**Kick-off: power-assisted walker**

Rental firms and hospitals ask us for a four-wheeled walking frame that helps frail people uphill, holds them back downhill and gives them a seat and a shopping bag. Our unpowered frames run away from users on slopes. We plan 2,000 a year.

**Users and loads**
- Users weigh up to 100 kg and are 1.55 to 1.80 m tall; allow a grip height of half their stature.
- Each grip takes 500 N downward, the seat 1,000 N and the bag 5 kg.
- The seat is no higher than 600 mm.

**Size**
- In use: at most 650 mm wide and 700 mm long, walking forward.
- Put away: at most 300 mm wide.
- At most 12 kg, ready to walk.

**Duty**
- Assist up to 5 km/h, and up a 10 % slope with the bag full and the user leaning 200 N on the frame.
- Four hours of mixed walking on one charge.
- Outdoor use in rain, IPX3.
- It must get over a low kerb without being lifted by the arms alone.

**Safety**
- It stops when the user lets go.
- The user can cut the drive whatever the software does.
- With an empty battery it still rolls freely, and the user can still brake and park it.
- Parked, it holds on a 6° slope with 500 N on the grips in total. No brake control needs more than 60 N of hand force.

**Cost**
Works cost is to stay under €700, with tooling spread over five years.

**Who makes it**
We assemble, sew, weld and machine in house. Regular suppliers offer forging, sheet metal, stamping, spinning, tube work, extrusion, all the usual castings, plastics and rubber moulding, thermoforming, turned parts, springs, coatings, electronics and printed 3D parts.

## Design

## What the slope and the user ask for

Half of stature puts the grips between 775 and 900 mm. On the 10 % slope, frame and bag (about 154 N) plus 200 N of leaning need 354 × 0.1 = 35 N. Rolling resistance at 2 % adds 7 N, so the drive must push with 42 N.

The wheelbase is 457 mm with the casters trailing. Walking forward, two cases load the wheels most:
- **Leaning, grips at the top:** the middle of the grip lies 327 mm behind the front axle. A rear wheel carries 500 × 327/457 = 358 N, plus its share of the frame.
- **Sitting:** a front wheel carries 500 × 313/457 = 342 N. Bag and frame bring that to about 390 N.

## Layout: what folds, what drives, what brakes

| Choice | Taken | Rejected, and why |
|---|---|---|
| Fold | Sideways, on a cross brace under the seat | Front to back: the frame stays 573 mm wide, against 300 allowed |
| Driven wheels | Rear, so that the front can swivel | Front: motor cables would have to turn with the casters |
| Drive | Flat 70 mm motor, one 5:1 planetary stage | The same motor direct: 0.75 N m, against 42/2 × 0.078 = 1.6 N m a wheel. A self-locking worm would not roll with an empty battery |
| Brake | Hand-pulled shoe on the rear tread | Spring-applied electric brake: locks when power is gone, and costs two more bought units |
| Frame joints | Tubes bonded and bolted into cast junctions | Welding: softens the T6 tube where bending is greatest |
| Battery place | Box on the right rear leg | Under the seat: the brace folds through that space |

## Side frames that carry 500 N a grip

Upright and rear leg share one flat oval extrusion, 44 × 22 × 1.6 mm. At the junction's mouth the leg bends with 358 × cos 32.8° × 0.379 m = 114 N m. Its section modulus is about 1,820 mm³, which gives 63 MPa against a yield of about 170. A round tube of 22 × 1.6 has 488 mm³ and would see 234 MPa. With the load at the grip's very end the leg sees 73 MPa, before the frame's share, and the upright 500 × 0.277 = 138 N m, or 76 MPa.

The 32 × 17 × 1.8 post slides in the upright and has seven holes at 33 mm pitch. Raised fully, one hole lies at the upright's mouth. With 500 N at the grip's very end the moment is 500 × 0.237 = 118 N m. The holed section has about 915 mm³, so bending and compression give some 130 MPa. A 6 mm steel pin holds the height.

## A seat that locks the frame open

Two 19 × 2.5 mm steel tubes cross, each at 30° to the floor. They lift the seat's rails to 533 mm, and the cloth's top lies at 544 mm. Open, each rail rests in a cradle on its upright, which takes weight and the cloth's inward pull.

Links hold the side frames upright. Two sprung catches lock them, and a strap through the seat releases both. Folding turns each brace by 50° and moves each foot pivot from 194 to 38 mm off the middle. That takes 311 mm off the width.

## Wheels that push, swivel and roll free

The motors are rated for 2 N m at the wheel: 2 × 2/0.078 = 51 N together, against 42 N needed. Peak is 5 N m. At 210 rpm the walker does 6.2 km/h. The motor then turns at 1,050 rpm and makes 110 rad/s × 0.14 = 15 V, below the pack's 21.6 V.

At peak the sun gear takes 1 N m, or 1/0.0072/3 = 46 N on each planet. With 8 mm of face and module 0.8 the tooth root sees about 21 MPa, within moulded acetal's yield of about 65. Planet teeth bend both ways, though, so their fatigue life when warm, at the 8 MPa of rated torque, is still to be worked out and tested.

The tread's middle lies only 2.5 mm outside the outer axle bearing's middle. With bearings 10 mm apart, the outer one takes 358 × 12.5/10 = 448 N. A side force of 0.3 of the load adds 107 × 78/10 = 835 N; the sum of 1.3 kN is within a 6001's static rating of about 2.4 kN.

At the front, 390 N on a trail of 57 mm gives 22 N m. Swivel bearings 28 mm apart see 0.8 kN each, against a static rating of about 2.4 kN.

## Brakes for weak hands

Each lever's cam lifts a rocker by 3.3 mm, and the rocker draws 3.3 × 34/18 = 6.2 mm of wire. The shoe's gap uses 1.5 mm. The slope test needs (500 + 154) × sin 6°/2 = 34 N a wheel. I estimate 45 N of drag for 40 N of hand, still to be tested. Pushed down, the lever latches for parking.

The right lever also opens a switch late in its stroke. That shuts both motor bridges off through a circuit beside the processor.

## How the pieces are made at 2,000 a year

| Pieces | Material | Process | What it asks of the shape |
|---|---|---|---|
| Upright, leg, post, grip tube | aluminium 6063-T6 | extruded, sawn, drilled | One section throughout |
| Junction | aluminium A356 | gravity die casting, milled | Sand cores for the sockets, stock on the seats |
| Drive housing, lid | aluminium A380 | die casting, milled | 1.8° draft; seats cut from one side |
| Braces, seat rails | structural steel S355 | tube bent or sawn, welded | Coped ends |
| Links, catches, carrier ring | mild steel S235 | laser-cut, reamed | Flat |
| Cradles, collars, handle shells, levers, forks, wheel centres | PA6-GF30 | injection moulding | Even walls, draft, rounded roots |
| Planets; ring gear | acetal (POM); PA6 | injection moulding | Gates clear of the teeth |
| Axle, sun shaft, caster stem | steel C45 | turned; teeth hobbed | Round, from bar |
| Front tyre; rear tyre | foam; rubber NR | moulded onto the wheel | A rib on the rim to grip |
| Battery box | PC-ABS V0 | injection moulding | Parted at the rims |
| Seat, bag | fabric | die-cut, sewn | Flat blanks |

The cost aim decides which pieces both sides share. The drive housing is symmetrical about the leg, so one die serves both sides; the price is a second cable port with a blind plug. Both handles use the same two shells. Laser cutting saves press tools at this volume.

Motors, bearings, battery pack, switch, cable connectors, fasteners, net and binding tape are bought.

## Cables across a frame that folds

Motor cables run under the legs. The left one crosses on the brace tubes and has a service loop beside the box for the fold. Signal cable and right brake sheath hang in a common loop, which follows the handle's height. Motor and signal plugs screw in under the box, so drives, head and box come off with their plugs on. Water that enters the battery bay leaves through two spouts and pipes that lead past the board.

## Assembly and service

1. Bond and bolt each side frame; slide on the brake sleeve.
2. Build drives and casters on the bench and fit them; clamp on the cradles, insert the posts and build the handles on them.
3. Weld the braces, bolt the cross, screw on the seat, drop the rails into the cradles and fit the links.
4. Plug the right handle's leads into the head, mount head and box, then connect and tie the outer cables.
5. Fit battery, bag and back strap; set the brakes.

Under the clipped cap, four screws free a rear wheel, and three open its motor from the inner side. The pack lifts out for charging.

## Check against the brief

| Target | Verdict |
|---|---|
| 650 mm wide, 700 mm long | Met: 573 over the wheel caps, 635 with casters trailing |
| 300 mm put away | Met: 573 − 311 = 262 with the frames upright; each leans about 3° outward at the top, which brings the wheels closer and keeps raised handles within about 270 |
| 12 kg | To be weighed: the parts' sum is estimated at 10.7 kg; the six further cells bring it to 11.0, before the larger bay |
| Grips 775 to 900 mm | Met: 737 to 933 at the grip's axis |
| Seat at most 600 mm | Met: 544 |
| 500 N a grip | Post, upright and leg within yield; whole handle to be tested |
| 1,000 N on the seat | To be tested: the cradle's rear gusset may see 68 MPa with the weight at the rear, against about 110 for moist nylon |
| 5 kg bag | To be tested, at its seams |
| 5 km/h, 10 % slope | Met by rating: 6.2 km/h, 51 N against 42 |
| Holds back downhill | Within the rating on 10 %: 35 − 7 = 28 N against 51. With a full pack the windings are shorted instead; what that holds at walking pace must be worked out from their resistance and tried on a slope |
| Four hours | Missed: a tenth of the 54 Wh is kept for holding the wheels, and the other 49 Wh allow 12 W on average; steady climbing empties it far sooner. At 5 km/h the flat takes 7 × 1.39 = 10 W and the slope 42 × 1.39 = 58 W, which leaves under 15 minutes of climbing even without losses. With a fifth lost, the flat alone takes 10/0.8 = 12.5 W. Before release the pack needs six more cells, some 0.3 kg, and a larger bay; whether its 108 Wh then last four mixed hours, reserve and losses included, is to be tested |
| IPX3 | To be tested |
| Low kerb | To be tested: a ribbed foot wedge behind each axle helps to tip it |
| Stops when let go | Partly missed: only the right grip senses a hand, and once the reserve for holding the wheels is used up, an empty battery holds nothing |
| Drive cut without software | Partly missed: only the right lever cuts the drive. That cut is to be tested, as the program describes the circuit but doesn't draw it |
| Rolls and brakes without power | Braking needs no power, as the brakes are pulled by wire; the gears turn back, but the motors' drag at the wheels is to be tested |
| Parking on 6°, 60 N of hand | To be tested |
| €700 | Not costed: pieces, work and tooling, spread over 10,000 walkers, must be added up before release; shared castings and shells, moulded gears and laser-cut plates serve it |

With an empty battery the walker can roll away when let go. The controller therefore ends the assist at a tenth of the charge, 5.4 Wh, and the loudspeaker warns the user to park before letting go. The rest is kept for holding the wheels: on the 10 % slope frame and bag pull with 154 × 0.1 = 15 N, under a third of the rated 51 N. How long the reserve holds them is to be tested. What happens after that stays open: either the walker gets a sprung brake that the hands release without power, or the buyer must say whether free rolling with an empty battery goes before stopping when let go.

The one-sided grip sensor and stop switch keep electric cables out of the left handle, but the left hand is neither sensed nor able to cut the drive. Before release the left handle must get both devices too. Its shells already have the switch's seat; still to be worked out are a cable that follows both the fold and the handle's height, and its inputs on the boards.

The larger pack needs a new box. Two more rows of cells make it 42 + 37 = 79 mm long, and its bay would run 8 mm past the lid's rear edge, toward the setting keys. A longer box and lid that clear the folded frame are still to be worked out.

The model doesn't have these two changes yet: it still has the 54 Wh pack in the smaller bay, and lacks the left handle's two devices.

design.py (build123d, millimetres) builds the pieces and their assembly, and ends with product, the parts list, where each made piece names the folder of its shop programs. Its other words: bodies: what moves as one, the first standing still; joins: how the copies of a body hold; joints: a tree, each at 0 in the pose drawn; stops: copies that meet at the end of a range; loops: pins that close a linkage; couples: gears, screws, belts and cables; followers: pushed along until they touch; rolls: how it runs on the floor; springs: their two ends; cables: drawn only; order: each copy with the way it comes from, and how far; show: about six seconds of the product at work; along: threaded on before the wire is fixed; pushed: stays until it is moved on; slings: cloth or cord fast to two bodies; seat: steadied by a rider; carries: the load of its use; yearly: how many are made in a year; spec: the ratings, loads, sizes and flows of such a product; drives: what moves each axis; tools: tool points with their payload. Part 1 of 5:

FILE: design.py
import math
from bisect import bisect
from functools import cache
from itertools import accumulate

from build123d import *

# x is the user's right, y the way of walking. Copies count from the right side to the left.


def polar(r, angle, about=(0, 0)):
    return (about[0] + r * math.cos(math.radians(angle)), about[1] + r * math.sin(math.radians(angle)))


def turned(point, angle):
    return polar(math.hypot(*point), math.degrees(math.atan2(point[1], point[0])) + angle)


SIDES = (1, -1)
DRAFT = 1  # mouldings
LEAST_DRAFT = 0.6  # seats, ribs and bores
DIE_DRAFT = 1.8  # die castings
SHUT_OFF = 3  # where a mould's halves shut on each other
COVE, THIN_COVE = 1.5, 1  # inside corners of mouldings, half the wall: in glass-filled nylon, and in the thinner covers
LEAD_IN = 0.5

# Side frame. A side's plane has its origin in the junction; the post's plane leans back, and the leg's starts at the rear axle.
HALF = 225  # middle of the walker to a side frame
REAR_R, FRONT_R = 78, 100
LEG_LENGTH, LEG_SLOPE, LEAN = 428.5, 32.8, 8.5
AXLE_Y, HUB_Z = polar(LEG_LENGTH, 180 - LEG_SLOPE, (0, REAR_R))
TUBE = (44, 22, 8)  # depth, width, corner
TUBE_WALL = 1.6
SOCKET, SOCKET_FLOOR, SOCKET_MOUTH, SOCKET_FIT = (50, 28, 11), 15, 50, 0.4  # the tubes are bonded in and bolted
SOCKET_ANGLES = (90 + LEAN, 180 + LEG_SLOPE)
SEAT_FACE = SOCKET[1] / 2  # brackets and round covers lie this far from the frame's middle
JUNCTION_BOLTS = [polar(30, angle) for angle in (90, 232, 308)]
ARM_END, ARM_WIDTH, ARM_TOP, ARM_BOTTOM = 166, 22, (27, -4), (-36, -46)  # top and bottom at the root and at the end
ARM_ROOMS = [[(27, -50), (28, -19), (39, -12), (40, 15), (88, 6), (90, -50)], [(92, -50), (94, 5), (141, -4), (143, -50)]]
STEM_Y = 154
STEM_SEAT, JUNCTION_STOCK = STEM_Y - 14, 1.5  # the arm's underside is milled flat from here on; stock for the mill
RISER_PAD, JUNCTION_WEB = 54, 7  # the riser is sawn off above the peg, and seat and peg are milled out of its stump; the pocket's floor
UPRIGHT_TOP, LEG_END = 320, 58
LEG_BOLTS, LEG_NUTS, LEG_TIE = (74, 158), (240, 290), 384
COVER_D, COVER_DEPTH, COVER_PEG, PEG_END = 80, 13, 8, 20.5  # peg
COVER_GRIP = (7.5, 12, 6)  # a rubber sleeve, squeezed between peg and cover
CRADLE_AT, CRADLE_GAP = 203, 0.4
CRADLE_PEGS, CRADLE_PEG_D = (-26, 26), 10
CRADLE_SCREWS = [polar(33, angle) for angle in (22, 158, 202, 338)]
CRADLE = polar(CRADLE_AT, 90 + LEAN, (0, HUB_Z))

# Cross brace, seen from behind, right side
BRACE_D, BRACE_WALL, BRACE_ANGLE, BRACE_FOOT, BRACE_HEAD = 19, 2.5, 30, 224, 229
SADDLE_D, SADDLE_T, SADDLE_HIGH = 26, 1.5, 6  # each tube lies between two saddles at the crossing
BRACE_Y = BRACE_D / 2 + SADDLE_T
CRANK_AT, CRANK_R, CRANK_ANGLE = 85, 40, 10
CRANK_RUN = (BRACE_Y - 2 * CRANK_R * (1 - math.cos(math.radians(CRANK_ANGLE)))) / math.sin(math.radians(CRANK_ANGLE))
FOOT_DROP = 4
FOOT = polar(BRACE_FOOT, -BRACE_ANGLE, (0, HUB_Z - FOOT_DROP + BRACE_FOOT / 2))
CROSS = (0, FOOT[1] + BRACE_FOOT / 2)
RAIL = polar(BRACE_HEAD, BRACE_ANGLE, CROSS)
RAIL_D, RAIL_WALL, RAIL_Y = 20, 1.8, (-149, 166)
CROSS_BUSH = (8.2, 12, BRACE_D)  # welded through each tube at the crossing
FOOT_TUBE, BUSH_FLANGE = (20, 2, 54), 1.8  # diameter, wall, length
BRACKET_T, BRACKET_IN, BRACKET_R, BRACKET_EYE = 2.5, 58, 39, 11
LINK_AT, STUD_AT, CLIP_AT = 76, 124, -24  # along the brace
LINK_IN, LINK_OUT = polar(LINK_AT, BRACE_ANGLE, CROSS), (FOOT[0] - 9, FOOT[1] + 176)  # folded, the side frames lean apart so far that the seat rails pass the handles' screws
LINK_LENGTH = math.dist(LINK_IN, LINK_OUT)
LINK_ANGLE = math.degrees(math.atan2(LINK_OUT[1] - LINK_IN[1], LINK_OUT[0] - LINK_IN[0]))
LINK_T, LINK_WIDTH, LINK_HEAD = 3, 18, 13
LINK_Y = -BRACE_Y - BRACE_D / 2 - 1.8  # front face of both links
PLAY = 0.2
LINK_BUSH, BUSH_COLLAR = (6.1, 9, LINK_T + 2 * PLAY), (13, 1.8)  # bore, journal, length; the nuts are drawn tight on these, and links and catches turn on them
LINK_EYE = LINK_BUSH[1] + PLAY
CATCH_AT, LINK_PEG, CATCH_PEG, CATCH_CORD, PEG_D = 48, (22, 0), (1, -13), (10, -13), 4  # pegs and cord hole from the catch's pivot
CATCH_Y = LINK_Y - LINK_T - PLAY
STUD = polar(STUD_AT - LINK_AT, BRACE_ANGLE - LINK_ANGLE, (-CATCH_AT, 0))
STUD_D, STUD_SLEEVES, LINK_SPACER, CROSS_SPACER = 9, {1: 11, -1: 33}, 23.6, 8
COIL_R, COIL_WIRE, COIL_TURNS, COIL_PITCH, COIL_LEG, COIL_SLEEVE = 5.8, 1, 2, 1.1, (24, 13), 5
FOLD = 2 * (90 - BRACE_ANGLE - math.degrees(math.asin(LINK_HEAD / LINK_AT)))  # until the links' heads meet
CATCH_LIFT = 40
CATCH_HOOK = [(1.5, 21, 1), (-17.5, -3.6, 32), (-16, 20.5, 8)]  # nose, ramp and back, as circles

# Seat, bag and back strap
SEAT_Y, SEAT_T, SEAT_WRAP, BINDING, SEAT_SEAM = (-141, 46), 1.5, 180 - BRACE_ANGLE, (8, 0.5), 180  # the hems run through, outside the braces' welds and the cradles' lips
SEAT_STRIP, SEAT_SCREWS, SEAT_SCREW_ANGLE = (8, 3), [33 * k for k in range(-4, 2)], 90 - SEAT_WRAP  # a flat bar in each hem, screwed on under the rail
PULL_Y, PULL_WIDTH, PULL_T, PULL_ARCH, PULL_ANGLE, SLIT_X = -78, 25, 1.5, 230, 17, 108
PULL_FLAT, PULL_BEND, PULL_TAIL, PULL_EYE = 5, 10, 30, 7  # its tails hang under the seat
BAG_Y, BAG_T, BAG_BOTTOM, BAG_CORNER, BAG_LEAN = (54, 156), 1, 268, 60, 2
BAG_WRAP, BAG_TUCK, BAG_SEAM, BAG_BORDER = 230, 3, 10, 11
BAG_FLAPS, BAG_SNIP = 6, 1.6  # the allowance is snipped so often round each corner, and so wide
BAG_TOP, HEM, MESH_PITCH, MESH_HOLE = 519, 32, (8, 7), 4
STRAP_CLOTH, STRAP_CORE, STRAP_Y, STRAP_BENDS = 0.5, 1.5, (-124, -58), [(20, 10), (218, 32)]
STRAP_T = STRAP_CORE + 2 * STRAP_CLOTH
STRAP_ENDS, STRAP_MIDDLE, STRAP_BINDING = (794, 826), (806, 861), (6, -46)  # the binding's width, and where it starts

# Handle post, collar and height latch, in the post's plane
POST, POST_WALL, POST_SPAN = (32, 17, 4), 1.8, (136, 516)
PIN_AT, STEP, STEPS = 286.5, 33, 3  # three steps up and three down
GRIP_AT = 530.5
GRIP = polar(GRIP_AT, 90 + LEAN, (0, HUB_Z))
POST_SCREWS, WIRE_AT, PLUG_PIN, FLUTE = (502, 457.5), 468, 150, (7.4, 0.4)  # the flute down its rear face: floor and depth
COLLAR_SCREW = 274
PLUG_SPAN = (JUNCTION_BOLTS[0][1] + 3 + STEP * STEPS, COLLAR_SCREW - 2.2 - STEP * STEPS)  # meets the junction's bolt and the collar's screw
COLLAR, COLLAR_SPAN, COLLAR_TAB = (52, 29.6, 11), (290, 340), 268
HOOD_END, HOOD_SPAN, HOOD_IN = -53, (302, 338), 22.4
LATCH_PIVOT, LATCH_WIDTH, LATCH_LIFT = (-40, 313), 22, 14
LATCH_SPRING, LATCH_WIRE = (-26.4, -38.4, 327), 0.7  # from, to, height
PIN_TIP, PIN_HEAD, PIN_LIFT = -12.7, (-43.2, -45.7), 5.1

# Handle, from where the grip's axis crosses the post's
SHELL_HALF, SHELL_WALL, SHELL_REAR, SHELL_NECK, SHELL_TOP, SHELL_EDGE = 17.5, 2.5, -74, -82, 17, 14
GRIP_TUBE, GRIP_TUBE_SPAN = (22, 1.5), (-186, -4)
GRIP_D, GRIP_END, GRIP_SCREW, WING_TIP = 32, -191, -100, 44
SENSOR_SPAN, SENSOR_T, LEAD_WAY = (-168, -108), 0.3, 8  # in the right grip; its lead goes through the holes with the plug on
GRIP_SCREWS = [(-60, 0), (-12, 0)]
SHELL_POST_SCREWS = [polar(at - GRIP_AT, 90 + LEAN) for at in POST_SCREWS]
ROCKER = (-34, SHELL_POST_SCREWS[0][1])
STRAP_SCREWS = [ROCKER, SHELL_POST_SCREWS[0]]
NOSE, EYE, ROCKER_WIDTH = (-18, 0), (9, -34), 12
ROLLER, ROLLER_PIN, NOSE_WEB = (4.1, 9, 5), (4, 16), 5  # a roller on each side of the rocker's nose runs on the lever's cam
NOSE_R = ROLLER[1] / 2
STOP_CASE, STOP_PEGS, STOP_PEG = (13.3, (-3, 4), 5.3), (-4.15, 4.15), (2.6, 5)  # the stop switch in the right handle: length, foot and top from its pegs, thickness
STOP_PLUNGER, STOP_TIP, STOP_STROKE = (1.7, -2.8), 5.7, 3  # diameter and place; the resting rocker holds it in by its stroke, and it opens 0.5 before it is out
STOP_BORE = -2  # floor of the plunger's bore
STOP_AT = turned((9.45 + STOP_TIP, -19), LEAN)  # from the rocker's pivot
ROCKER_SPRING = (ROCKER[0] + NOSE[0], -GRIP_TUBE[0] / 2 - LATCH_SPRING[0] + LATCH_SPRING[1])  # its foot; its head bears on the grip tube
CAM_R = 20  # lever's pivot to the rocker's nose
LEVER = (ROCKER[0] + NOSE[0], ROCKER[1] - CAM_R)
LEVER_WIDTH = 14
LEVER_SLOT, SHELL_WINDOW = LEVER_WIDTH / 2 + 0.4, (-31.5, -18, 11)  # half of the slot's width; the window over it: from, to, half width
LOOP = [(-35, -26, 19), (-54, -13, 17), (-102, 34, -47), (-121, -45, 18), (-99, -49, 19.5)]  # outside, as circles
LOOP_HOLE = [(-36.5, -26, 14.5), (-53.5, -14.5, 13.2), (-121, -45, 13), (-99, -49, 14.5)]
NECK, NECK_ANGLE, SQUEEZE, PARK = 18, 212, 20, 30
CAM_LIFT, CREST_LIFT, CREST_TURN, CREST_R = 3.3, 3.1, 23, 4  # the nose's lift at full squeeze, and on the crest that latches the parking brake
HEAD_PLAN, HEAD_WIDTH, HEAD_BASE, HEAD_REAR, HEAD_SLOPE, HEAD_WALL = (-74, 8), 41, 19.5, 27, 11, 2
HEAD_SCREWS, HEAD_LEAD, HEAD_PORT = [(-64, 0), (-3.5, -8.5)], (1, 0), (6, 3)  # the signal cable's notch: width, and its middle over the rim
KEY_BOARD, KEY_MIDDLE, KEY_DEPTH, BOARD_T = (50, 28), 41, 5.2, 1.6
KEYS, LAMPS, KEY_SCREWS = [(-18, 0), (-4, -7), (-4, 7)], [(12, y) for y in (-9, -3, 3, 9)], [(-21, -10.3), (21, 10.3)]
FILM, KEY_HOLE, LAMP_HOLE = 0.15, 11, 3

# Caster, from the foot of its swivel axis
TRAIL, FORK_TOP, FORK_GAP, FORK_GROOVE, FORK_FACE, FORK_ARCH = 57, 250, 60, 68, 37.2, 210
SWIVEL_BEARINGS, SWIVEL_SEAT, SWIVEL_BOSS = (-39, -11), 27.94, 35.4  # lower faces of two 6001 bearings, which go in from both ends
STEM_END, STEM_GROOVE = SWIVEL_BEARINGS[0] - 4, (11.5, 1.1)  # DIN 471 circlip 12, which keeps a lifted fork on
FORK_RAKE = 23  # the legs' slant
FORK_ROWS = [(-20, -20.4, 20.4, -20.4, 20.4, 2), (0, -21, 21, -21, 21, 2), (17, -21.5, 21.5, -21.5, 21.5, 2), (29, -27, 21.5, -29, 29, 2.5), (41, -33, 20, -37, 37, 3.6), (56, -39, 13, -39.5, 39.5, 5),
             (80, -47, -2, -39, 39, 7), (115, -60, -22, -38, 38, 9), (146, -73, -39, -37.4, 37.4, 9), (170, -79, -42, -37.4, 37.4, 9), (190, -83, -45, -37.4, 37.4, 9)]  # runs out beyond both ends
CASTER_CAP, STEM_NECK = 5, HUB_Z + ARM_BOTTOM[1] - FORK_TOP
WHEEL_RIM, WHEEL_HUB, TYRE_WIDTH, WAVES = (75, 79, 32), (30, 34), 42, 20
WHEEL_BEARING, FORK_SPACER, AXLE_SLEEVE = WHEEL_HUB[1] / 2 - 6, (8.1, 10.006, 13.5), 74  # inner face of a 6900 bearing; the spacer's bore, spigot and collar
WHEEL_PHASE = {1: 65, -1: 45}

# Rear drive, along its axle from the leg's middle outward
BARREL, BARREL_SPAN, END_WALL = (45, 48.5), (-9, 26.5), 23
REGISTER, REGISTER_END, LID_ROOM, GASKET_D = 91, -5.5, 99.2, 96.6
EARS = [polar(50, angle) for angle in (60, -60, 180)]
RIBS = [sign * angle for angle in (72, 84, 96, 108, 120) for sign in SIDES]
SPIGOT, SPIGOT_END, SPIGOT_BOSS = (40.4, 18.4, 8.2), 168, 8.2
SPIGOT_CELLS = [(61, 83), (86, 114), (117, 146), (149, 175)]  # along the leg; cross webs lie between them
SPIGOT_CORES = [(-14.5, -8.2), (-3.8, 3.8), (8.2, 14.5)]  # four ribs run at full depth from the root to the end
SHOULDER, SHOULDER_TOP, LEG_FLANGE = [(22, 44), (44, 38), (LEG_END, 23)], 22, (55, 25, -13)  # half of its outline; the flange under the leg: from, half depth, inner edge
PORT_ANGLE, PORT_AT, PORT_D = 36, -5.4, 8  # notches under the lid, so that the cable goes in with its plug on
MOTOR_D, MOTOR_BORE, MOTOR_GAP_D, MOTOR_GAP, STACK, END_TURNS = 70, 40, 51, 0.6, (-7, 3), 5
MODULE, SUN, PLANET, RING, GEAR_SPAN, BACKLASH = 0.8, 18, 27, 72, (9.5, 17.5), 0.08
RING_BACKLASH = 0.2  # the nylon swells when it is warm and damp
RATIO, ORBIT = 1 + RING / SUN, MODULE * (SUN + PLANET) / 2
PLANET_ANGLES = (0, 120, 240)
RING_D, RING_SEAT, RING_PEGS = 68, GEAR_SPAN[1] + 0.8, [polar(32, 30 + 60 * k) for k in range(6)]  # the seat lies clear of the planets
PLANET_SLEEVE = (4, 6, 9)
CARRIER_D, FLANGE_SPAN, CARRIER_RING = 44, (18, 22.5), (7, 9)
AXLE_BEARINGS, AXLE_SEAT, NOSE_END, CLIP_GROOVE = (26, 36), (27.98, 44), 45.4, (29.4, 1.3)
ROTOR_BEARING, LID_SPAN, GASKET, GASKET_GAP = -14.5, (-17.5, -15), 1.5, 1  # the foam is squeezed by a third
LID_SEAT, LID_EAR = BARREL_SPAN[0] - GASKET_GAP, -13.5
WAVE_WASHER = (12.8, 15.6, 0.2, 0.9)  # bore, outside, sheet, working height
ROTOR_SEAT = (16.01, ROTOR_BEARING - WAVE_WASHER[3], ROTOR_BEARING + 5)  # a 688 bearing floats in it on the washer
LID_SPIGOT = (REGISTER - 0.1, REGISTER_END - 0.3)  # diameter and top
WEB, WHEEL_DISC = (46, 49), (50, 54)
HUB_NOSE, HUB_FLANGE, HUB_PILOT, HUB_END = 18, 40, 20, 55
HUB_SCREWS, KEY, KEY_AT = [polar(15, 45 + 90 * k) for k in range(4)], (4, 8, 2.5, 1.8), 49.6  # DIN 6885 key: width, length, depth in the axle and in the hub
RIM, RIM_SPAN, TYRE_SPAN, CAP_SPAN, CAP_ARM, CAP_NOTCH = (60, 63), (26, 59), (24.5, 60.5), (56.5, 61.5), 52, 54.5
CAP_WALL, CAP_CHAMFER = 1.8, 1.2  # the skirt's edge clears the wheel's inside corner
WEDGE_TIP, WEDGE_SPAN, WEDGE_WALL = -79, (-16.5, 22), 2.5

# Brake: a sleeve that slides down the leg and presses its shoe on the tyre; out is measured from the leg's middle
SLEEVE_SPAN, SLEEVE_PLAY, WIRE_OUT = (95, 146), 0.25, 17.5
SHOE_SPAN, SHOE_R, SHOE_GAP, SHOE_BACK = (27, 59), 4, 1.5, 88
SLEEVE_RIBS = [[(141, 9), (SHOE_BACK + 1, SHOE_SPAN[1] - 1.5)], [(101, 9), (90, 22), (SHOE_BACK - 1, SHOE_SPAN[1] - 1.5)]]  # along the leg, out
SLEEVE_SCALLOP = (26, 5)  # in the rear edge of its inner wall: diameter and depth
SPRING_BOSS, BRAKE_SPRING, BRAKE_COIL, BRAKE_WIRE = (12, 84), (LEG_END, 104), 6.2, 0.8  # diameter and rear end of the boss
WIRE_END, WIRE_END_AT = (6, 7), 51.5  # a barrel nipple in the drive housing

# Battery box, from the middle of its plan
PLATE_T, PLATE_TOP, PLATE_REAR, PLATE_FRONT, PLATE_LIP, PLATE_CREST = 2.5, 297, -192, 377, 13, (-152, -80, 2.5)
BOX, BOX_WALL, BOX_Z, BOX_STEP, LID_Z, LID_Y = (86, 138, 12), 2.2, (244, 319, 380), 300, 358, -13
BOX_Y, HOOD_DRAFT = -122, 2
BOX_STUDS, BOX_SCREWS, BOX_SCREW_Z = [(-46, 286), (14, 286), (-16, 272)], (-25, 35), 308
PACK, BAY_Y, BAY_FLOOR, LID_ARM, LID_CATCH, LID_RAMP = (60, 42, 77), 38, 300, (37.7, 8, 8), 367.5, 0.75  # a pull of 20 N lifts the lid off
PACK_KEY = (9, 4.4, 4)  # the pack's groove, off centre: place, width, depth
BAY_RIM, BAFFLE_TOP, TONGUE = LID_Z + 6, 375, (1, 2.5)  # spray that passes the lid's seam and slots, or the tub's seam, runs off outside them
SUMP, PLINTH = BAY_FLOOR - 4, (36, 20, 3)  # pack and socket stand on a plinth, above the water that comes into the bay
BAY_DRAINS, SPOUT, SPOUT_END = [(x, 57.5) for x in (-10, 10)], (2.5, 4.8), 287  # each spout ends inside a pipe that leads out through the tub's floor
DRAIN_PIPE, PIPE_TOP, WEEP_HOLES = (5.4, 8.8), SPOUT_END + 4, [(x, 44) for x in (-9, 9)]  # bore at its mouth, diameter at its foot
PANEL_Y, TUB_TAPER, TUB_BELLY = -45, 0.01, 0.04
MAIN_BOARD, MAIN_Y, MAIN_Z = (70, 104), -8, 258
MAIN_SCREWS = [(x, y) for x in (-30, 30) for y in (-47, 47)]
MAIN_PLUGS = {"right motor": (17, 45), "left motor": (-17, 45), "signal": (0, 45), "battery": (-9, -45), "thermistor": (0.8, -46), "keys": (10.5, -46), "speaker": (21, -46)}
KEY_PLUG, GRIP_PLUG, STOP_PLUG = (19, -6.6), (19, 3.4), (9, 0)
OUTLETS, SPEAKER_Y = {"right motor": (24, 52, 12), "left motor": (-24, 52, 12), "signal": (0, 52, 8)}, -25  # M12 and M8 sockets in the tub's floor
PANEL_SOCKETS = {12: (16, 1.5, 20, 10, 19, 3), 8: (10, 0.75, 13, 8, 12, 2.5)}  # panel thread and pitch, flange, face, the nut's flats and height
ANGLED_PLUGS = {12: (8.5, 15, 26, 29), 8: (6.5, 12.5, 19, 24)}  # thread length, body, front to the cable's axis, arm; they hang under the box and not in a niche
ACCESS_D = 12  # a driver reaches the studs' nuts through the tub's inner wall


# ---- Outlines and features that many pieces share

def rounded(corners):
    """A polygon through (x, y) or (x, y, corner radius)."""
    ends = []
    for before, here, after in zip(corners[-1:] + corners[:-1], corners, corners[1:] + corners[:1]):
        point = Vector(*here[:2])
        back, ahead = (Vector(*before[:2]) - point).normalized(), (Vector(*after[:2]) - point).normalized()
        half, radius = math.acos(back.dot(ahead)) / 2, here[2] if len(here) > 2 else 0
        middle = point + (back + ahead).normalized() * (radius / math.sin(half) - radius)
        ends.append((point + back * (radius / math.tan(half)), middle, point + ahead * (radius / math.tan(half))))
    return chained(ends)


def belt(circles):
    """The outline that runs anticlockwise round circles (x, y, r); a negative r is a hollow."""
    def touch(a, b):
        angle = math.degrees(math.atan2(b[1] - a[1], b[0] - a[0]) - math.acos((a[2] - b[2]) / math.dist(a[:2], b[:2])))
        return angle

    ends = []
    for before, here, after in zip(circles[-1:] + circles[:-1], circles, circles[1:] + circles[:1]):
        start, way = touch(before, here), math.copysign(1, here[2])
        sweep = way * (way * (touch(here, after) - start) % 360)
        ends.append([Vector(*polar(here[2], start + sweep * k / 2, here)) for k in range(3)])
    return chained(ends)


def chained(arcs):
    with BuildSketch() as sketch:
        with BuildLine():
            for (start, middle, end), following in zip(arcs, arcs[1:] + arcs[:1]):
                if (start - end).length > 1e-6:
                    ThreePointArc(start, middle, end)
                if (following[0] - end).length > 1e-6:
                    Line(end, following[0])
        make_face()
    return sketch.sketch


def oblong(width, height, radius=0, at=(0, 0), angle=0):
    corners = [turned((x * width / 2, y * height / 2), angle) for x, y in ((1, 1), (-1, 1), (-1, -1), (1, -1))]
    return rounded([(at[0] + x, at[1] + y, radius) for x, y in corners])


def between(x, y, radius=0):
    return oblong(abs(x[1] - x[0]), abs(y[1] - y[0]), radius, (sum(x) / 2, sum(y) / 2))


def disc(diameter, *places):
    with BuildSketch() as sketch:
        with Locations(*(places or [(0, 0)])):
            Circle(diameter / 2)
    return sketch.sketch


def sector(inner, outer, angles):
    return chained([[Vector(*polar(r, a + (b - a) * k / 2)) for k in range(3)] for r, (a, b) in ((outer, angles), (inner, angles[::-1]))])


def notch(diameter, depth):
    """A slot that is round about the origin and widens a little to its mouth on +X."""
    flare = depth * math.tan(math.radians(DIE_DRAFT))
    return chained([[Vector(*polar(diameter / 2, angle)) for angle in (90, 180, 270)], *[[Vector(depth, way * (diameter / 2 + flare))] * 3 for way in (-1, 1)]])


def grown(section, by):
    return (section[0] + 2 * by, section[1] + 2 * by, section[2] + by)


ADD, CUT, KEEP = Mode.ADD, Mode.SUBTRACT, Mode.INTERSECT
ALONG_X = Plane.YZ  # sketch in y and z
ALONG_Y = Plane((0, 0, 0), x_dir=(1, 0, 0), z_dir=(0, 1, 0))  # sketch in x and -z
PROFILE = Plane.XZ  # sketch in x and z


def slab(sketch, start, end, draft=0.0, mode=ADD, on=Plane.XY):
    """Extrudes a sketch from one height over its plane to another, narrowing by the draft."""
    way = on.z_dir * math.copysign(1, end - start)
    faces = [face if face.normal_at().dot(way) > 0 else -face for face in (on.offset(start) * sketch).faces()]
    extrude(faces, abs(end - start), dir=way, taper=draft, mode=mode)


def astride(sketch, half, draft=DRAFT, mode=ADD, middle=0):
    """Extrudes a sketch to both sides of the parting."""
    for way in SIDES:
        slab(sketch, middle, middle + way * half, draft, mode)


def pockets(sketch, face, floor, draft=DRAFT):
    """Sinks a pocket into both sides."""
    for way in SIDES:
        slab(sketch, way * face, way * floor, draft, CUT)


def edges_at(z):
    """The edges of the piece in hand that lie level at this height."""
    return edges().filter_by(lambda edge: all(abs((edge @ t).Z - z) < 1e-3 for t in (0, 0.4, 1)))


def roots(z):
    """The edges round whatever stands on the largest level face at this height."""
    floor = faces().filter_by(lambda face: abs(face.center().Z - z) < 1e-3).sort_by(SortBy.AREA)[-1]
    return [edge for wire in floor.inner_wires() for edge in wire.edges()]


def spin(corners, mode=ADD):
    """Revolves a profile of (radius, z) corners about Z."""
    revolve((PROFILE * rounded(corners)).faces(), Axis.Z, mode=mode)


def hole(at, along, d, depth, tap=0, tap_depth=0, ream=0):
    return dict(at=list(at), along=list(along), d=d, depth=depth, **(dict(tap=tap, tap_depth=tap_depth) if tap else {}), **(dict(ream=ream) if ream else {}))


def drill(holes):
    """Cuts drilled holes with their points; a thread is plain, at its major diameter."""
    for h in holes:
        r = h.get("ream", h["d"]) / 2
        mouth = [(h["tap"] / 2, -2), (h["tap"] / 2, h["tap_depth"]), (r, h["tap_depth"])] if "tap" in h else [(r, -2)]
        axis = Plane(h["at"], z_dir=h["along"])
        profile = rounded([(0, -2), *mouth, (r, h["depth"] - 0.6 * r), (0, h["depth"])])
        revolve((axis * (PROFILE * profile)).faces(), Axis(h["at"], h["along"]), mode=CUT)


def gear(teeth, tip, root, thinner):
    """Involute teeth of 20 degrees with one tooth on +X; tip and root in modules from the pitch circle."""
    pitch = MODULE * teeth / 2
    base = pitch * math.cos(math.radians(20))
    inv = lambda r: math.sqrt(max(r * r / base / base - 1, 0)) - math.acos(min(base / r, 1))
    half = lambda r: math.degrees((math.pi * MODULE / 2 - thinner) / (2 * pitch) + inv(pitch) - inv(r))
    low, high = pitch - root * MODULE, pitch + tip * MODULE
    flank = [max(low, base), (max(low, base) + high) / 2, high]
    arcs = []
    for k in range(teeth):
        foot = [[Vector(*polar(low, 360 * k / teeth + way * half(low)))] * 3 for way in (-1, 1)] if low < base else None
        up, down = ([Vector(*polar(r, 360 * k / teeth + way * half(r))) for r in flank[::-way]] for way in (-1, 1))
        arcs += [foot[0], up, down, foot[1]] if foot else [up, down]
    return chained(arcs)


def section(x, y0, y1, z0, z1, n, slope):
    """The outline across X at x. n: 2 an ellipse, 6 nearly square. Both halves lean in from the parting by slope."""
    y, half, edges = (y0 + y1) / 2, (y1 - y0) / 2, []
    for high in (z1, z0):
        lean = min(slope * abs(high), 0.6 * half)
        turns = [k * math.pi / 400 for k in range(401)]
        rise = [abs(math.sin(t)) ** (2 / n) if 0 < k < 400 else 0 for k, t in enumerate(turns)]
        fine = [Vector(x, y + (half - lean * r) * math.copysign(abs(math.cos(t)) ** (2 / n), math.cos(t)), high * r) for t, r in zip(turns, rise)]
        run = [0, *accumulate((b - a).length for a, b in zip(fine, fine[1:]))]
        spots = [(bisect(run, s := run[-1] * k / 16) - 1, s) for k in range(1, 16)]
        points = [fine[0], *(fine[i] + (fine[i + 1] - fine[i]) * ((s - run[i]) / (run[i + 1] - run[i])) for i, s in spots), fine[-1]]
        ways = [Vector(0, -lean, way * high).normalized() * (run[-1] / 16) for way in (1, -1)]
        edges.append(Edge.make_spline(points, ways, parameters=list(range(17)), scale=False))
    return Wire(edges)


def sculpted(rows, count=28):
    """A smooth solid along X through rows (x, y0, y1, z0, z1, n), taken at even steps on curves that never overshoot."""
    steps = [b[0] - a[0] for a, b in zip(rows, rows[1:])]
    rates = [[(v - u) / h for u, v in zip(a, b)] for a, b, h in zip(rows, rows[1:], steps)]
    slopes = [rates[0], *([2 * p * q / (p + q) if p * q > 0 else 0 for p, q in zip(a, b)] for a, b in zip(rates, rates[1:])), rates[-1]]
    wires = []
    for i in range(count):
        s, k = i * sum(steps) / (count - 1), 0
        while k < len(steps) - 1 and s > steps[k]:
            s, k = s - steps[k], k + 1
        t, h = s / steps[k], steps[k]
        row = [(1 + 2 * t) * (1 - t) ** 2 * a + t * (1 - t) ** 2 * h * p + t * t * (3 - 2 * t) * b + t * t * (t - 1) * h * q
               for a, b, p, q in zip(rows[k], rows[k + 1], slopes[k], slopes[k + 1])]
        wires.append(section(*row, math.tan(math.radians(2 * DRAFT))))
    return Solid.make_loft(wires)


def band(start, heading, runs, thickness):
    """The edge view of a bent sheet: its right-hand face follows runs, each a length or (inside radius, degrees to the left)."""
    right, left, at = [], [], start
    for run in runs:
        if isinstance(run, tuple):
            radius, angle = run
            reach = radius + thickness if angle > 0 else -radius
            centre = polar(reach, heading + 90, at)
            right.append([polar(reach, heading - 90 + angle * k / 2, centre) for k in range(3)])
            left.append([polar(reach - thickness, heading - 90 + angle * k / 2, centre) for k in (2, 1, 0)])
            at, heading = right[-1][2], heading + angle
        else:
            for point in (at, polar(run, heading, at)):
                right.append([point] * 3)
                left.append([polar(thickness, heading + 90, point)] * 3)
            at = right[-1][0]
    return chained([[Vector(*p) for p in arc] for arc in right + left[::-1]])


def mirrored(piece, plane):
    with BuildPart() as twin:
        add(piece)
        mirror(about=plane, mode=Mode.REPLACE)
    return twin.part


# ---- Side frame

UPRIGHT_HOLES = [hole((*turned(JUNCTION_BOLTS[0], -LEAN), 11), (0, 0, -1), 6.2, 26), *[hole((0, CRADLE_AT + at, 11), (0, 0, -1), CRADLE_PEG_D + 0.1, 27) for at in CRADLE_PEGS],
                 hole((-22, PIN_AT, 0), (1, 0, 0), 6.2, 6), hole((-22, COLLAR_SCREW, 0), (1, 0, 0), 3.3, 5)]
LEG_JOINT = turned(JUNCTION_BOLTS[1], -LEG_SLOPE)
LEG_HOLES = [*[hole((u, 22, 0), (0, -1, 0), 5.3, 48) for u in LEG_BOLTS], *[hole((u, -22, 0), (0, 1, 0), 7, 6) for u in LEG_NUTS],
             hole((LEG_LENGTH + LEG_JOINT[0], LEG_JOINT[1], 11), (0, 0, -1), 6.2, 26)]


def make_upright():
    with BuildPart() as upright:
        slab(oblong(*TUBE), SOCKET_FLOOR, UPRIGHT_TOP, on=ALONG_Y)
        slab(oblong(*grown(TUBE, -TUBE_WALL)), SOCKET_FLOOR, UPRIGHT_TOP, mode=CUT, on=ALONG_Y)
        drill(UPRIGHT_HOLES)
    return upright.part


def make_rear_leg():
    with BuildPart() as leg:
        slab(oblong(*TUBE), LEG_END, LEG_LENGTH - SOCKET_FLOOR, on=ALONG_X)
        slab(oblong(*grown(TUBE, -TUBE_WALL)), LEG_END, LEG_LENGTH, mode=CUT, on=ALONG_X)
        drill(LEG_HOLES)
    return leg.part


BOLT_HOLES = [hole((*at, SEAT_FACE), (0, 0, -1), 6.4, 32) for at in JUNCTION_BOLTS]
STEM_HOLES = [hole((STEM_Y, ARM_BOTTOM[1], 0), (0, 1, 0), 10.2, 7), hole((STEM_Y, ARM_BOTTOM[1] + 4, 0), (0, 1, 0), 8.5, 26, 10, 18)]  # the stem's thread, counterbored for its run-out


def socket_plane(angle):
    """Looks out of a socket's mouth, with x across the tube's depth."""
    return Plane((0, 0, 0), x_dir=(*polar(1, angle - 90), 0), z_dir=(*polar(1, angle), 0))


def make_junction(machined=True):
    with BuildPart() as junction:
        raw = ARM_BOTTOM[1] - JUNCTION_STOCK
        astride(rounded([(0, ARM_BOTTOM[0]), (STEM_SEAT, ARM_BOTTOM[1]), (STEM_SEAT + 3, raw), (ARM_END, raw), (ARM_END, ARM_TOP[1], 10), (0, ARM_TOP[0])]), ARM_WIDTH / 2, DIE_DRAFT)
        rim = [e for e in junction.edges() if abs(e.center().Z) > ARM_WIDTH / 2 - 0.01 and e.center().X > 10 and e.center().Y > ARM_BOTTOM[0]]
        fillet(rim, 6)
        for angle in SOCKET_ANGLES:
            slab(oblong(*SOCKET), 0, SOCKET_MOUTH, on=socket_plane(angle))
        astride(disc(56), SEAT_FACE, DIE_DRAFT)
        slab(rounded([(0, 10, 2), (0, -12, 2), (5, -20, 1.5), (10, -22, 1.5), (11, -15, 1.5), (25, -15, 2), (35, -7, 2), (34, 12, 2)]), -SEAT_FACE, JUNCTION_WEB, DIE_DRAFT, CUT)
        astride(disc(13, JUNCTION_BOLTS[2]), SEAT_FACE, DIE_DRAFT)
        slab(disc(COVER_PEG + 2.2), JUNCTION_WEB, -SEAT_FACE, DIE_DRAFT)
        slab(disc(COVER_PEG + 0.2), -SEAT_FACE, -PEG_END, 2)
        if machined:
            spin([(0, SEAT_FACE), (COVER_PEG / 2, SEAT_FACE), (COVER_PEG / 2, PEG_END - LEAD_IN), (COVER_PEG / 2 - LEAD_IN, PEG_END), (0, PEG_END)])
        else:
            slab(disc(RISER_PAD), SEAT_FACE, PEG_END + JUNCTION_STOCK, DIE_DRAFT)
        with BuildPart(mode=CUT):  # the arm is hollow from below
            for room in ARM_ROOMS:
                slab(rounded(room), -10, 10)
            slab(rounded([(-50, -8.2), (20, -6), (20, 6), (-50, 8.2)]), 0, ARM_END, mode=KEEP, on=ALONG_X)
        slab(disc(7.8, (STEM_Y, 0)), raw, ARM_TOP[1] - 4, DIE_DRAFT, CUT, ALONG_Y)
        for angle in SOCKET_ANGLES:
            slab(oblong(*grown(TUBE, -1.1)), SOCKET_MOUTH, SOCKET_FLOOR - 2, DIE_DRAFT, CUT, socket_plane(angle))
            if machined:
                slab(oblong(*grown(TUBE, SOCKET_FIT / 2)), SOCKET_MOUTH, SOCKET_FLOOR, 0, CUT, socket_plane(angle))
                slab(oblong(*grown(TUBE, SOCKET_FIT / 2 + LEAD_IN)), SOCKET_MOUTH, SOCKET_MOUTH - LEAD_IN, 45, CUT, socket_plane(angle))
        if machined:
            slab(between((STEM_SEAT, ARM_END), (raw, ARM_BOTTOM[1])), -SEAT_FACE, SEAT_FACE, mode=CUT)  # seat for the stem's collar
            drill(BOLT_HOLES + STEM_HOLES)
    return junction.part


BRACKET_FLAT = BRACKET_IN / 2 - BRACKET_T
BRACKET_CHORD = math.sqrt(BRACKET_R ** 2 - BRACKET_FLAT ** 2)
BRACKET_PIVOT = (-FOOT_DROP, HALF - FOOT[0] - SEAT_FACE)
BRACKET_HOLES = [(*at, 6.6) for at in JUNCTION_BOLTS] + [(0, 0, COVER_PEG + 0.8)]


def bracket_cheek():
    """A cheek of the foot bracket beyond its bend, in y and z."""
    return belt([(-BRACKET_CHORD, 2 * BRACKET_T, 0), (BRACKET_CHORD, 2 * BRACKET_T, 0), (*BRACKET_PIVOT, BRACKET_EYE)])


def make_foot_bracket():
    with BuildPart() as bracket:
        runs = [(BRACKET_T, 90), 2 * BRACKET_FLAT, (BRACKET_T, 90)]
        slab(band((-BRACKET_IN / 2 - BRACKET_T, 2 * BRACKET_T), -90, runs, BRACKET_T), -BRACKET_CHORD, BRACKET_CHORD, on=PROFILE)
        with BuildSketch():
            Circle(BRACKET_R)
            Rectangle(2 * BRACKET_FLAT, 2 * BRACKET_R, mode=KEEP)
        extrude(amount=BRACKET_T)
        for way in SIDES:
            slab(bracket_cheek(), way * BRACKET_IN / 2, way * (BRACKET_IN / 2 + BRACKET_T), on=ALONG_X)
        slab(disc(8.2, BRACKET_PIVOT), -BRACKET_R, BRACKET_R, mode=CUT, on=ALONG_X)
        for x, y, d in BRACKET_HOLES:
            slab(disc(d, (x, y)), 0, BRACKET_T, mode=CUT)
    return bracket.part


def make_round_cover():
    with BuildPart() as cover:
        r = COVER_D / 2
        spin([(r - 2, 0), (r, 0), (r - 0.1, 6), (r - 0.4, 6), (r - 0.5, COVER_DEPTH, 2.5), (0, COVER_DEPTH), (0, COVER_DEPTH - 2), (r - 2.3, COVER_DEPTH - 2, 1)])
        slab(disc(COVER_GRIP[1] + 3.4), COVER_DEPTH - 2, 0, DRAFT)  # takes the rubber sleeve
        slab(disc(COVER_GRIP[1] - 0.4), 0, COVER_DEPTH - 2, LEAST_DRAFT, CUT)
        slab(disc(COVER_GRIP[1] + 0.4), 0, 0.7, 30, CUT)
    return cover.part


def clamp_room(lean):
    """The hollow of half a round clamp, between its rim and its screw bosses."""
    r = COVER_D / 2 - 3
    with BuildSketch() as plan:
        Circle(r)
        for at in CRADLE_SCREWS:
            x, y = turned(at, lean)
            add(belt([(x, y, 4.5), (x * 1.2, y * 1.2, 4.5)]), mode=CUT)
        fillet([v for v in vertices() if math.hypot(v.X, v.Y) > r - 0.01 and abs(v.Y) > 1], COVE + 0.3)
    with BuildPart() as room:
        slab(plan.sketch, CRADLE_GAP, TUBE[1] / 2, DRAFT)
        fillet(edges_at(TUBE[1] / 2), COVE)
    return room.part


def hollow_clamp(lean):
    """Opens half of the round clamp toward the upright."""
    add(clamp_room(lean), mode=CUT)
    slab(oblong(TUBE[0] + 0.5, *TUBE[1:]), -COVER_D, COVER_D, mode=CUT, on=socket_plane(90 + lean))
    slab(disc(CRADLE_PEG_D, *[polar(at, 90 + lean) for at in CRADLE_PEGS]), TUBE[1] / 2, TUBE[1] / 2 - 1.4)  # key into the tube's wall


def make_cradle_clamp():
    with BuildPart() as clamp:
        slab(disc(COVER_D), CRADLE_GAP, SEAT_FACE, DRAFT)
        hollow_clamp(0)
        slab(disc(COVER_PEG + 0.2), SEAT_FACE, PEG_END, 2)
        slab(disc(4.5), PEG_END, SEAT_FACE - 1, DRAFT, CUT)
        slab(disc(4.6, *CRADLE_SCREWS), SEAT_FACE, CRADLE_GAP, LEAST_DRAFT, CUT)
    return clamp.part


RAIL_AXIS = (RAIL[1] - CRADLE[1], HALF - RAIL[0])  # above the cradle's middle, and inward
SHELF, SHELF_END, SHELF_TOP = (-26, 0, -19), 43, RAIL_AXIS[0] - 19.5  # rear, front, bottom; the seat's hem and screws pass over it
LIP_FOOT, LIP_TOP = RAIL_AXIS[1] + 1, RAIL_AXIS[0] - 2.6
LIP_POCKETS = (4.4, 6.9)  # width and pitch
GUSSET, GUSSET_REACH = (-0.5, 3.2), (18, 38)  # bottom and top, under the hem's screws; inward at the rim and at the shelf
WINDOW_FOOT = TUBE[1] / 2 - 2  # the mould's blade for the lip starts here
LUG_X, LUG_T = LINK_Y + PLAY - CRADLE[0], 5
LUG_PIVOT = (LINK_OUT[1] - CRADLE[1], HALF - LINK_OUT[0])
LUG_SLEEVE = (*LINK_BUSH[:2], LUG_T)  # takes the bolt's squeeze off the nylon
CRADLE_HOLES = [hole((LUG_X, *LUG_PIVOT), (1, 0, 0), 8.7, 10, ream=LUG_SLEEVE[1] - 0.05)]


def shelf(inset, top=SHELF_TOP, corner=1):
    rear, front, bottom = SHELF[0] + inset, SHELF[1] - inset, SHELF[2] + inset
    return rounded([(rear, top - inset, corner), (rear, bottom, 12 - inset), (front, bottom, 12 - inset), (front, top - inset, corner)])


def lip_window(more=0):
    """The mould reaches the lip through this window in the disc."""
    return between((SHELF[0] - 0.5 - more, SHELF[1] + 0.5 + more), (SHELF_TOP - 0.7, LIP_TOP + 0.5 + more))


def lip_way(more=0):
    """The way through the window, up to the lip's foot."""
    with BuildPart() as way:
        slab(lip_window(more), WINDOW_FOOT, LIP_FOOT, SHUT_OFF)
        fillet(edges_at(LIP_FOOT).sort_by(Axis.Y)[0], COVE)
    return way.part


def shelf_gussets():
    """Carry the pull of the shelf's top wall past the window, to the rim and its screws on both sides."""
    r, foot = COVER_D / 2, SEAT_FACE - 1
    at_rim, at_shelf = GUSSET_REACH
    with BuildPart() as gussets:
        slab(disc(COVER_D + 10), foot, SEAT_FACE)
        slab(between((-r - 1, r + 1), GUSSET), SEAT_FACE, SHELF_END, LEAST_DRAFT)
        fillet(roots(SEAT_FACE), COVE)
        slab(rounded([(-r, foot), (-r, at_rim), (SHELF[0] + 2, at_shelf), (SHELF[1] - 2, at_shelf), (r, at_rim), (r, foot)]), -r, r, mode=KEEP, on=PROFILE)
        add(lip_way(), mode=CUT)
    return gussets.part


def make_left_cradle(drilled=True):
    """The seat rail drops into its hollow lip, which takes the sitter's weight and the seat's inward pull. Shelf and window lean with the mould's shut-off."""
    with BuildPart() as cradle:
        slab(disc(COVER_D + 10), CRADLE_GAP, SEAT_FACE)
        slab(shelf(0, LIP_TOP, 2), SEAT_FACE, SHELF_END, SHUT_OFF)
        with BuildPart():  # lug for the link
            slab(belt([(-37.3, SEAT_FACE - 1, 0), (-4, SEAT_FACE - 1, 0), (*LUG_PIVOT, 8)]), LUG_X - 1, LUG_X + 2 * LUG_T, on=ALONG_X)
            flare = (LUG_PIVOT[1] - SEAT_FACE) * math.tan(math.radians(LEAST_DRAFT))
            slab(between((LUG_X - flare, LUG_X + LUG_T + flare), (-37.5, 0)), SEAT_FACE - 1, LUG_PIVOT[1] + 9, LEAST_DRAFT, KEEP)
        fillet([e for e in edges_at(SEAT_FACE) if e.length < COVER_D], COVE)
        with BuildPart(mode=CUT):
            add(lip_way(3))
            with BuildPart(mode=CUT):
                slab(disc(COVER_D + 10), WINDOW_FOOT, SEAT_FACE)
                slab(lip_window(), WINDOW_FOOT, SEAT_FACE, SHUT_OFF, CUT)
        add(shelf_gussets())
        slab(disc(COVER_D), CRADLE_GAP, LUG_PIVOT[1] + 10, DRAFT, KEEP)
        hollow_clamp(LEAN)
        with BuildPart(mode=CUT):
            slab(shelf(3, corner=3.2), TUBE[1] / 2, SHELF_END - 3, SHUT_OFF)
            fillet(edges_at(SHELF_END - 3), COVE)
        slab(disc(RAIL_D + 0.04, RAIL_AXIS), SHELF[0] - 0.5, SHELF[1] + 0.5, mode=CUT, on=ALONG_X)
        with BuildPart(mode=CUT):  # pockets between the ribs behind the lip
            width, pitch = LIP_POCKETS
            for k in (-1, 0, 1):
                middle = sum(SHELF[:2]) / 2 + pitch * k
                slab(between((middle - width / 2, middle + width / 2), (SHELF_TOP - 1.3, LIP_TOP - 4), COVE), SHELF_END, LIP_FOOT + 3, DRAFT)
            slab(disc(RAIL_D + 6, RAIL_AXIS), *SHELF[:2], mode=CUT, on=ALONG_X)
        slab(disc(3.4, *[turned(at, LEAN) for at in CRADLE_SCREWS]), CRADLE_GAP, SEAT_FACE - 2, LEAST_DRAFT, CUT)
        if drilled:
            drill(CRADLE_HOLES)
    return cradle.part


def make_right_cradle(drilled=True):
    return mirrored(make_left_cradle(drilled), Plane.XY)


def sleeve_holes(side):
    return [hole((SLEEVE_SPAN[1], -side * WIRE_OUT, 0), (-1, 0, 0), 4.2, SLEEVE_SPAN[1] - BRAKE_SPRING[1] + 3, 5, 15)]


SLEEVE_WAIST = sum(SLEEVE_SPAN) / 2  # the bore is narrowest here


def sleeve_bore(end, more=0):
    """From the waist to one end, widening."""
    flare = abs(end - SLEEVE_WAIST) * math.tan(math.radians(LEAST_DRAFT))
    return oblong(*grown(TUBE, SLEEVE_PLAY + flare + more), angle=90)


def sleeve_scallop(more=0):
    return disc(SLEEVE_SCALLOP[0] + more, (SLEEVE_SPAN[0] + SLEEVE_SCALLOP[1] - SLEEVE_SCALLOP[0] / 2, 0))

def make_right_sleeve(drilled=True):
    """The brake. The wire is fast in the drive housing, so the sheath pushes the sleeve down the leg, and its shoe onto the tread. Z is up from the leg, -Y outward."""
    (rear, front), (near, far), nose = SLEEVE_SPAN, SHOE_SPAN, REAR_R + SHOE_GAP
    inward = lambda points: [(u, -out) for u, out in points]
    with BuildPart() as sleeve:
        half, high = SOCKET[1] / 2 + 0.3, SOCKET[0] / 2 + 0.3
        slab(rounded([(half + 0.3, 0), (half - 0.1, high, 11), (0.1 - half, high, 11), (-half - 0.3, 0), (0.1 - half, -high, 11), (half - 0.1, -high, 11)]), rear, front, on=ALONG_X)
        with BuildPart(mode=KEEP):
            astride(between(SLEEVE_SPAN, (-30, 30)), 30, LEAST_DRAFT)
        with BuildPart():  # boss for the adjuster and the spring
            slab(disc(SPRING_BOSS[0], (-WIRE_OUT, 0)), SPRING_BOSS[1], front, on=ALONG_X)
            with BuildPart(mode=KEEP):
                astride(between((SPRING_BOSS[1], front), (-30, 0)), 10, LEAST_DRAFT)
        for rib, slope in zip(SLEEVE_RIBS, ([(9, 21), (far, 6.5)], [(9, 21), (22, 8), (far, 6.5)])):  # out, height
            with BuildPart():
                for pair in zip(rib, rib[1:]):
                    astride(belt([(*at, 1.5) for at in inward(pair)]), slope[0][1], LEAST_DRAFT)
                slab(rounded([(0, slope[0][1]), *[(-out, z) for out, z in slope], *[(-out, -z) for out, z in slope[::-1]], (0, -slope[0][1])]), nose, front, mode=KEEP, on=ALONG_X)
        astride(rounded(inward([(SHOE_BACK, 36), (114, 36), (SHOE_BACK + 2, far - 2.5), (SHOE_BACK - 1, far - 2.5)])), 1.5, LEAST_DRAFT)  # web between the ribs
        with BuildPart():  # shoe
            edge = [(nose, SHOE_R + 0.5, SHOE_R), (nose + SHOE_R + 0.5, SHOE_R + 0.5), (nose + SHOE_R + 0.6, 2), (SHOE_BACK + 1, 2)]
            slab(rounded([*edge, *[(u, -z, *r) for u, z, *r in edge[::-1]]]), near, far, on=PROFILE)
            with BuildPart(mode=KEEP):
                astride(between((nose - 1, SHOE_BACK + 2), (-near, -far), 2), 5, DRAFT)
        for end in (front, SPRING_BOSS[1]):
            slab(sleeve_bore(end), end, SLEEVE_WAIST, LEAST_DRAFT, CUT, ALONG_X)
        slab(sleeve_scallop(), 0, -SOCKET[1], mode=CUT, on=PROFILE)
        slab(disc(BRAKE_COIL + 0.8, (-WIRE_OUT, 0)), SPRING_BOSS[1], BRAKE_SPRING[1], LEAST_DRAFT, CUT, ALONG_X)
        slab(disc(4, (-WIRE_OUT, 0)), front, BRAKE_SPRING[1], LEAST_DRAFT, CUT, ALONG_X)  # the wire's way
        if drilled:
            drill(sleeve_holes(1))
    return sleeve.part


def make_left_sleeve(drilled=True):
    return mirrored(make_right_sleeve(drilled), Plane.XZ)


# ---- Cross brace

BRACE_HOLES = [(0, CROSS_BUSH[1] + 0.1), (LINK_AT, 6.1), (STUD_AT, 6.1)]
CLIP_HOLE = hole((CLIP_AT, -BRACE_D / 2, 0), (0, 1, 0), 7, 6)
BRACE_ENDS = (-BRACE_FOOT + 2, BRACE_HEAD - 2)


def make_brace():
    """Along X from the crossing; the foot is cranked into the middle plane."""
    with BuildPart() as brace:
        with BuildLine() as path:
            straight = Line((BRACE_ENDS[1], 0), (-CRANK_AT, 0))
            first = JernArc(straight @ 1, straight % 1, CRANK_R, -CRANK_ANGLE)
            slant = Line(first @ 1, first @ 1 + first % 1 * CRANK_RUN)
            second = JernArc(slant @ 1, slant % 1, CRANK_R, CRANK_ANGLE)
            Line(second @ 1, (BRACE_ENDS[0], BRACE_Y))
        with BuildSketch(ALONG_X.offset(BRACE_ENDS[1])):
            Circle(BRACE_D / 2)
            Circle(BRACE_D / 2 - BRACE_WALL, mode=CUT)
        sweep(path=path.line)
        for x, d in [(BRACE_HEAD, RAIL_D), (-BRACE_FOOT, FOOT_TUBE[0]), *BRACE_HOLES]:
            slab(disc(d, (x, 0)), -30, 30, mode=CUT, on=ALONG_Y)
        drill([CLIP_HOLE])
    return brace.part


RAIL_HOLES = [hole((RAIL_D / 2, 0, y), (-1, 0, 0), 2.9, 5) for y in SEAT_SCREWS]


def make_seat_rail():
    """Its front third is the bag's rod."""
    with BuildPart() as rail:
        slab(disc(RAIL_D), *RAIL_Y)
        slab(disc(RAIL_D - 2 * RAIL_WALL), *RAIL_Y, mode=CUT)
        drill(RAIL_HOLES)
    return rail.part


def make_cross_saddle():
    """Gives the round tube a flat face, so that the bolt holds the crossing square."""
    with BuildPart() as saddle:
        slab(disc(SADDLE_D), 0, SADDLE_HIGH, DRAFT)
        slab(disc(BRACE_D + 0.1, (0, BRACE_Y + 0.05)), -SADDLE_D, SADDLE_D, mode=CUT, on=ALONG_X)
        slab(disc(CROSS_BUSH[1] + 2), SADDLE_T, SADDLE_HIGH, mode=CUT)  # room for the bush and its weld
        slab(disc(CROSS_BUSH[0]), 0, SADDLE_T, mode=CUT)
        for middle in (90, 270):  # its horns are cored
            slab(oblong(9, 1.8, 0.6, polar(10, middle)), SADDLE_HIGH, SADDLE_T + 0.5, DRAFT, CUT)
    return saddle.part


def make_foot_tube():
    return make_ring(FOOT_TUBE[0] - 2 * FOOT_TUBE[1], FOOT_TUBE[0], FOOT_TUBE[2])


def make_pivot_bush():
    """The bracket's cheek keeps it in the foot tube."""
    r = FOOT_TUBE[0] / 2 - FOOT_TUBE[1] + 0.03
    with BuildPart() as bush:
        spin([(4.1, 0), (10, 0), (10, BUSH_FLANGE), (r, BUSH_FLANGE), (r, BUSH_FLANGE + 3), (r - 0.15, 11), (r - 0.7, 12), (4.25, 12), (4.1, 3)])
    return bush.part


LINK_PEG_HOLES = [hole((CATCH_AT + LINK_PEG[0], LINK_PEG[1], LINK_T), (0, 0, -1), 3.8, 6, ream=PEG_D - 0.02)]
CATCH_PEG_HOLES = [hole((*CATCH_PEG, LINK_T), (0, 0, -1), 3.8, 6, ream=PEG_D - 0.02)]


def make_link(drilled=True):
    with BuildPart() as link:
        slab(belt([(0, 0, LINK_HEAD), (24, -LINK_WIDTH / 2 - 30, -30), (LINK_LENGTH, 0, LINK_WIDTH / 2), (24, LINK_WIDTH / 2 + 30, -30)]), 0, LINK_T)
        slab(disc(LINK_EYE, (0, 0), (LINK_LENGTH, 0)), 0, LINK_T, mode=CUT)
        slab(disc(6.2, (CATCH_AT, 0)), 0, LINK_T, mode=CUT)
        if drilled:
            drill(LINK_PEG_HOLES)
    return link.part


BUSH_LENGTH = LINK_BUSH[2] + BUSH_COLLAR[1]
BUSH_OUTSIDE = [(LINK_BUSH[1] / 2 - 0.2, 0), (LINK_BUSH[1] / 2, 0.2), (LINK_BUSH[1] / 2, LINK_BUSH[2]), (BUSH_COLLAR[0] / 2, LINK_BUSH[2]), (BUSH_COLLAR[0] / 2, BUSH_LENGTH)]


def make_link_bush():
    """Its journal is longer than link or catch is thick, so that they stay free under a tight nut."""
    with BuildPart() as bush:
        spin([(LINK_BUSH[0] / 2, 0), *BUSH_OUTSIDE, (LINK_BUSH[0] / 2, BUSH_LENGTH)])
    return bush.part


def make_lock_catch(drilled=True):
    """Hooks over the brace's stud, so that the frame stays open until the seat strap is pulled. Its finger rests on the link's peg; the returning stud runs down the ramp and pushes the hook aside."""
    reach, way = math.hypot(*STUD), math.degrees(math.atan2(STUD[1], STUD[0]))
    finger = (LINK_PEG[0], LINK_PEG[1] + PEG_D / 2 + 2.52, 2.5)
    with BuildPart() as catch:
        slab(belt([(*CATCH_PEG, 5), (*CATCH_CORD, 4.95), (16, -2.5, -4), finger, (*polar(reach, way - CATCH_LIFT), -5.2), *CATCH_HOOK]), 0, LINK_T)
        with BuildSketch():
            with BuildLine(mode=Mode.PRIVATE):
                way_out = CenterArc((0, 0), reach, way + 3, -CATCH_LIFT - 3)
            SlotArc(way_out, STUD_D + 0.3)
        extrude(amount=LINK_T, mode=CUT)
        for at, d in (((0, 0), LINK_EYE), (CATCH_CORD, 4)):
            slab(disc(d, at), 0, LINK_T, mode=CUT)
        if drilled:
            drill(CATCH_PEG_HOLES)
    return catch.part


def leg_heading(peg, hand):
    """The way that a spring's leg points when it leaves the coil on one hand and bears on a peg with its other side."""
    reach = COIL_R + (PEG_D + COIL_WIRE) / 2
    return math.degrees(math.atan2(peg[1], peg[0]) - hand * math.asin(reach / math.hypot(*peg)))


COIL_LEGS = (leg_heading(LINK_PEG, 1), leg_heading(CATCH_PEG, -1))
COIL_ANGLE = 360 * COIL_TURNS + 180 + COIL_LEGS[1] - COIL_LEGS[0]
COIL_HEIGHT = COIL_PITCH * COIL_ANGLE / 360
COIL_ROOTS = [(*polar(COIL_R, COIL_LEGS[0] + 90), 0), (*polar(COIL_R, COIL_LEGS[1] - 90), COIL_HEIGHT)]
COIL_TIPS = [(*polar(length, way, root), root[2]) for length, way, root in zip(COIL_LEG, COIL_LEGS, COIL_ROOTS)]


def make_lock_spring():
    with BuildPart() as spring:
        r = COIL_WIRE / 2
        spin([(COIL_R - r - 0.02, -r - 0.02, r), (COIL_R + r + 0.02, -r - 0.02, r), (COIL_R + r + 0.02, COIL_HEIGHT + r + 0.02, r), (COIL_R - r - 0.02, COIL_HEIGHT + r + 0.02, r)])
        for length, way, root in zip(COIL_LEG, COIL_LEGS, COIL_ROOTS):
            slab(disc(COIL_WIRE), 0, length, on=Plane(root, z_dir=(*polar(1, way), 0)))
    return spring.part


# ---- Cloth

SEAT_TOP, HEM_FACE = RAIL_D / 2 + SEAT_T, RAIL_D / 2 + 2 * SEAT_T + SEAT_STRIP[1]  # from the rail's axis
HEM_RUN = (SEAT_STRIP[0] + 0.1) / 2  # from the screws to the fold
SEAT_HEM = [2 * HEM_RUN, (SEAT_STRIP[1] / 2, -180), HEM_RUN, (RAIL_D / 2, SEAT_WRAP)]
SEAT_RUNS = [*SEAT_HEM, 2 * RAIL[0], *SEAT_HEM[::-1]]
BINDING_WRAP = SEAT_WRAP - math.degrees(math.acos(SEAT_TOP / (SEAT_TOP + BINDING[1])))  # until it runs in under the strip
BINDING_RUNS = [(SEAT_TOP, BINDING_WRAP), 2 * RAIL[0], (SEAT_TOP, BINDING_WRAP)]
SLIT = (4, PULL_WIDTH + 1.5)
PULL_SLOPE = (SLIT_X - 1.5 * PULL_T - PULL_FLAT - (PULL_BEND + PULL_T + PULL_ARCH) * math.sin(math.radians(PULL_ANGLE))) / math.cos(math.radians(PULL_ANGLE))
PULL_HALF = [PULL_TAIL - PULL_T, (PULL_T, -90), PULL_FLAT, (PULL_BEND, PULL_ANGLE), PULL_SLOPE]  # up through the slit, along the seat, and into the arch
PULL_RUNS = [*PULL_HALF, (PULL_ARCH, -2 * PULL_ANGLE), *PULL_HALF[::-1]]
PULL_START = (PULL_T / 2 - SLIT_X, SEAT_TOP - PULL_TAIL)
BINDING_SPAN, BINDING_TURN = RAIL[0] - 4, [(SEAT_T / 2, -180), BINDING[0]]  # between the rails it goes round the edge
STRIP_SPAN = (SEAT_Y[0] + 1, SEAT_Y[1] - 1)
STRIP_HOLES = [hole((SEAT_TOP + SEAT_STRIP[1], 0, y), (-1, 0, 0), 3.6, 6) for y in SEAT_SCREWS]
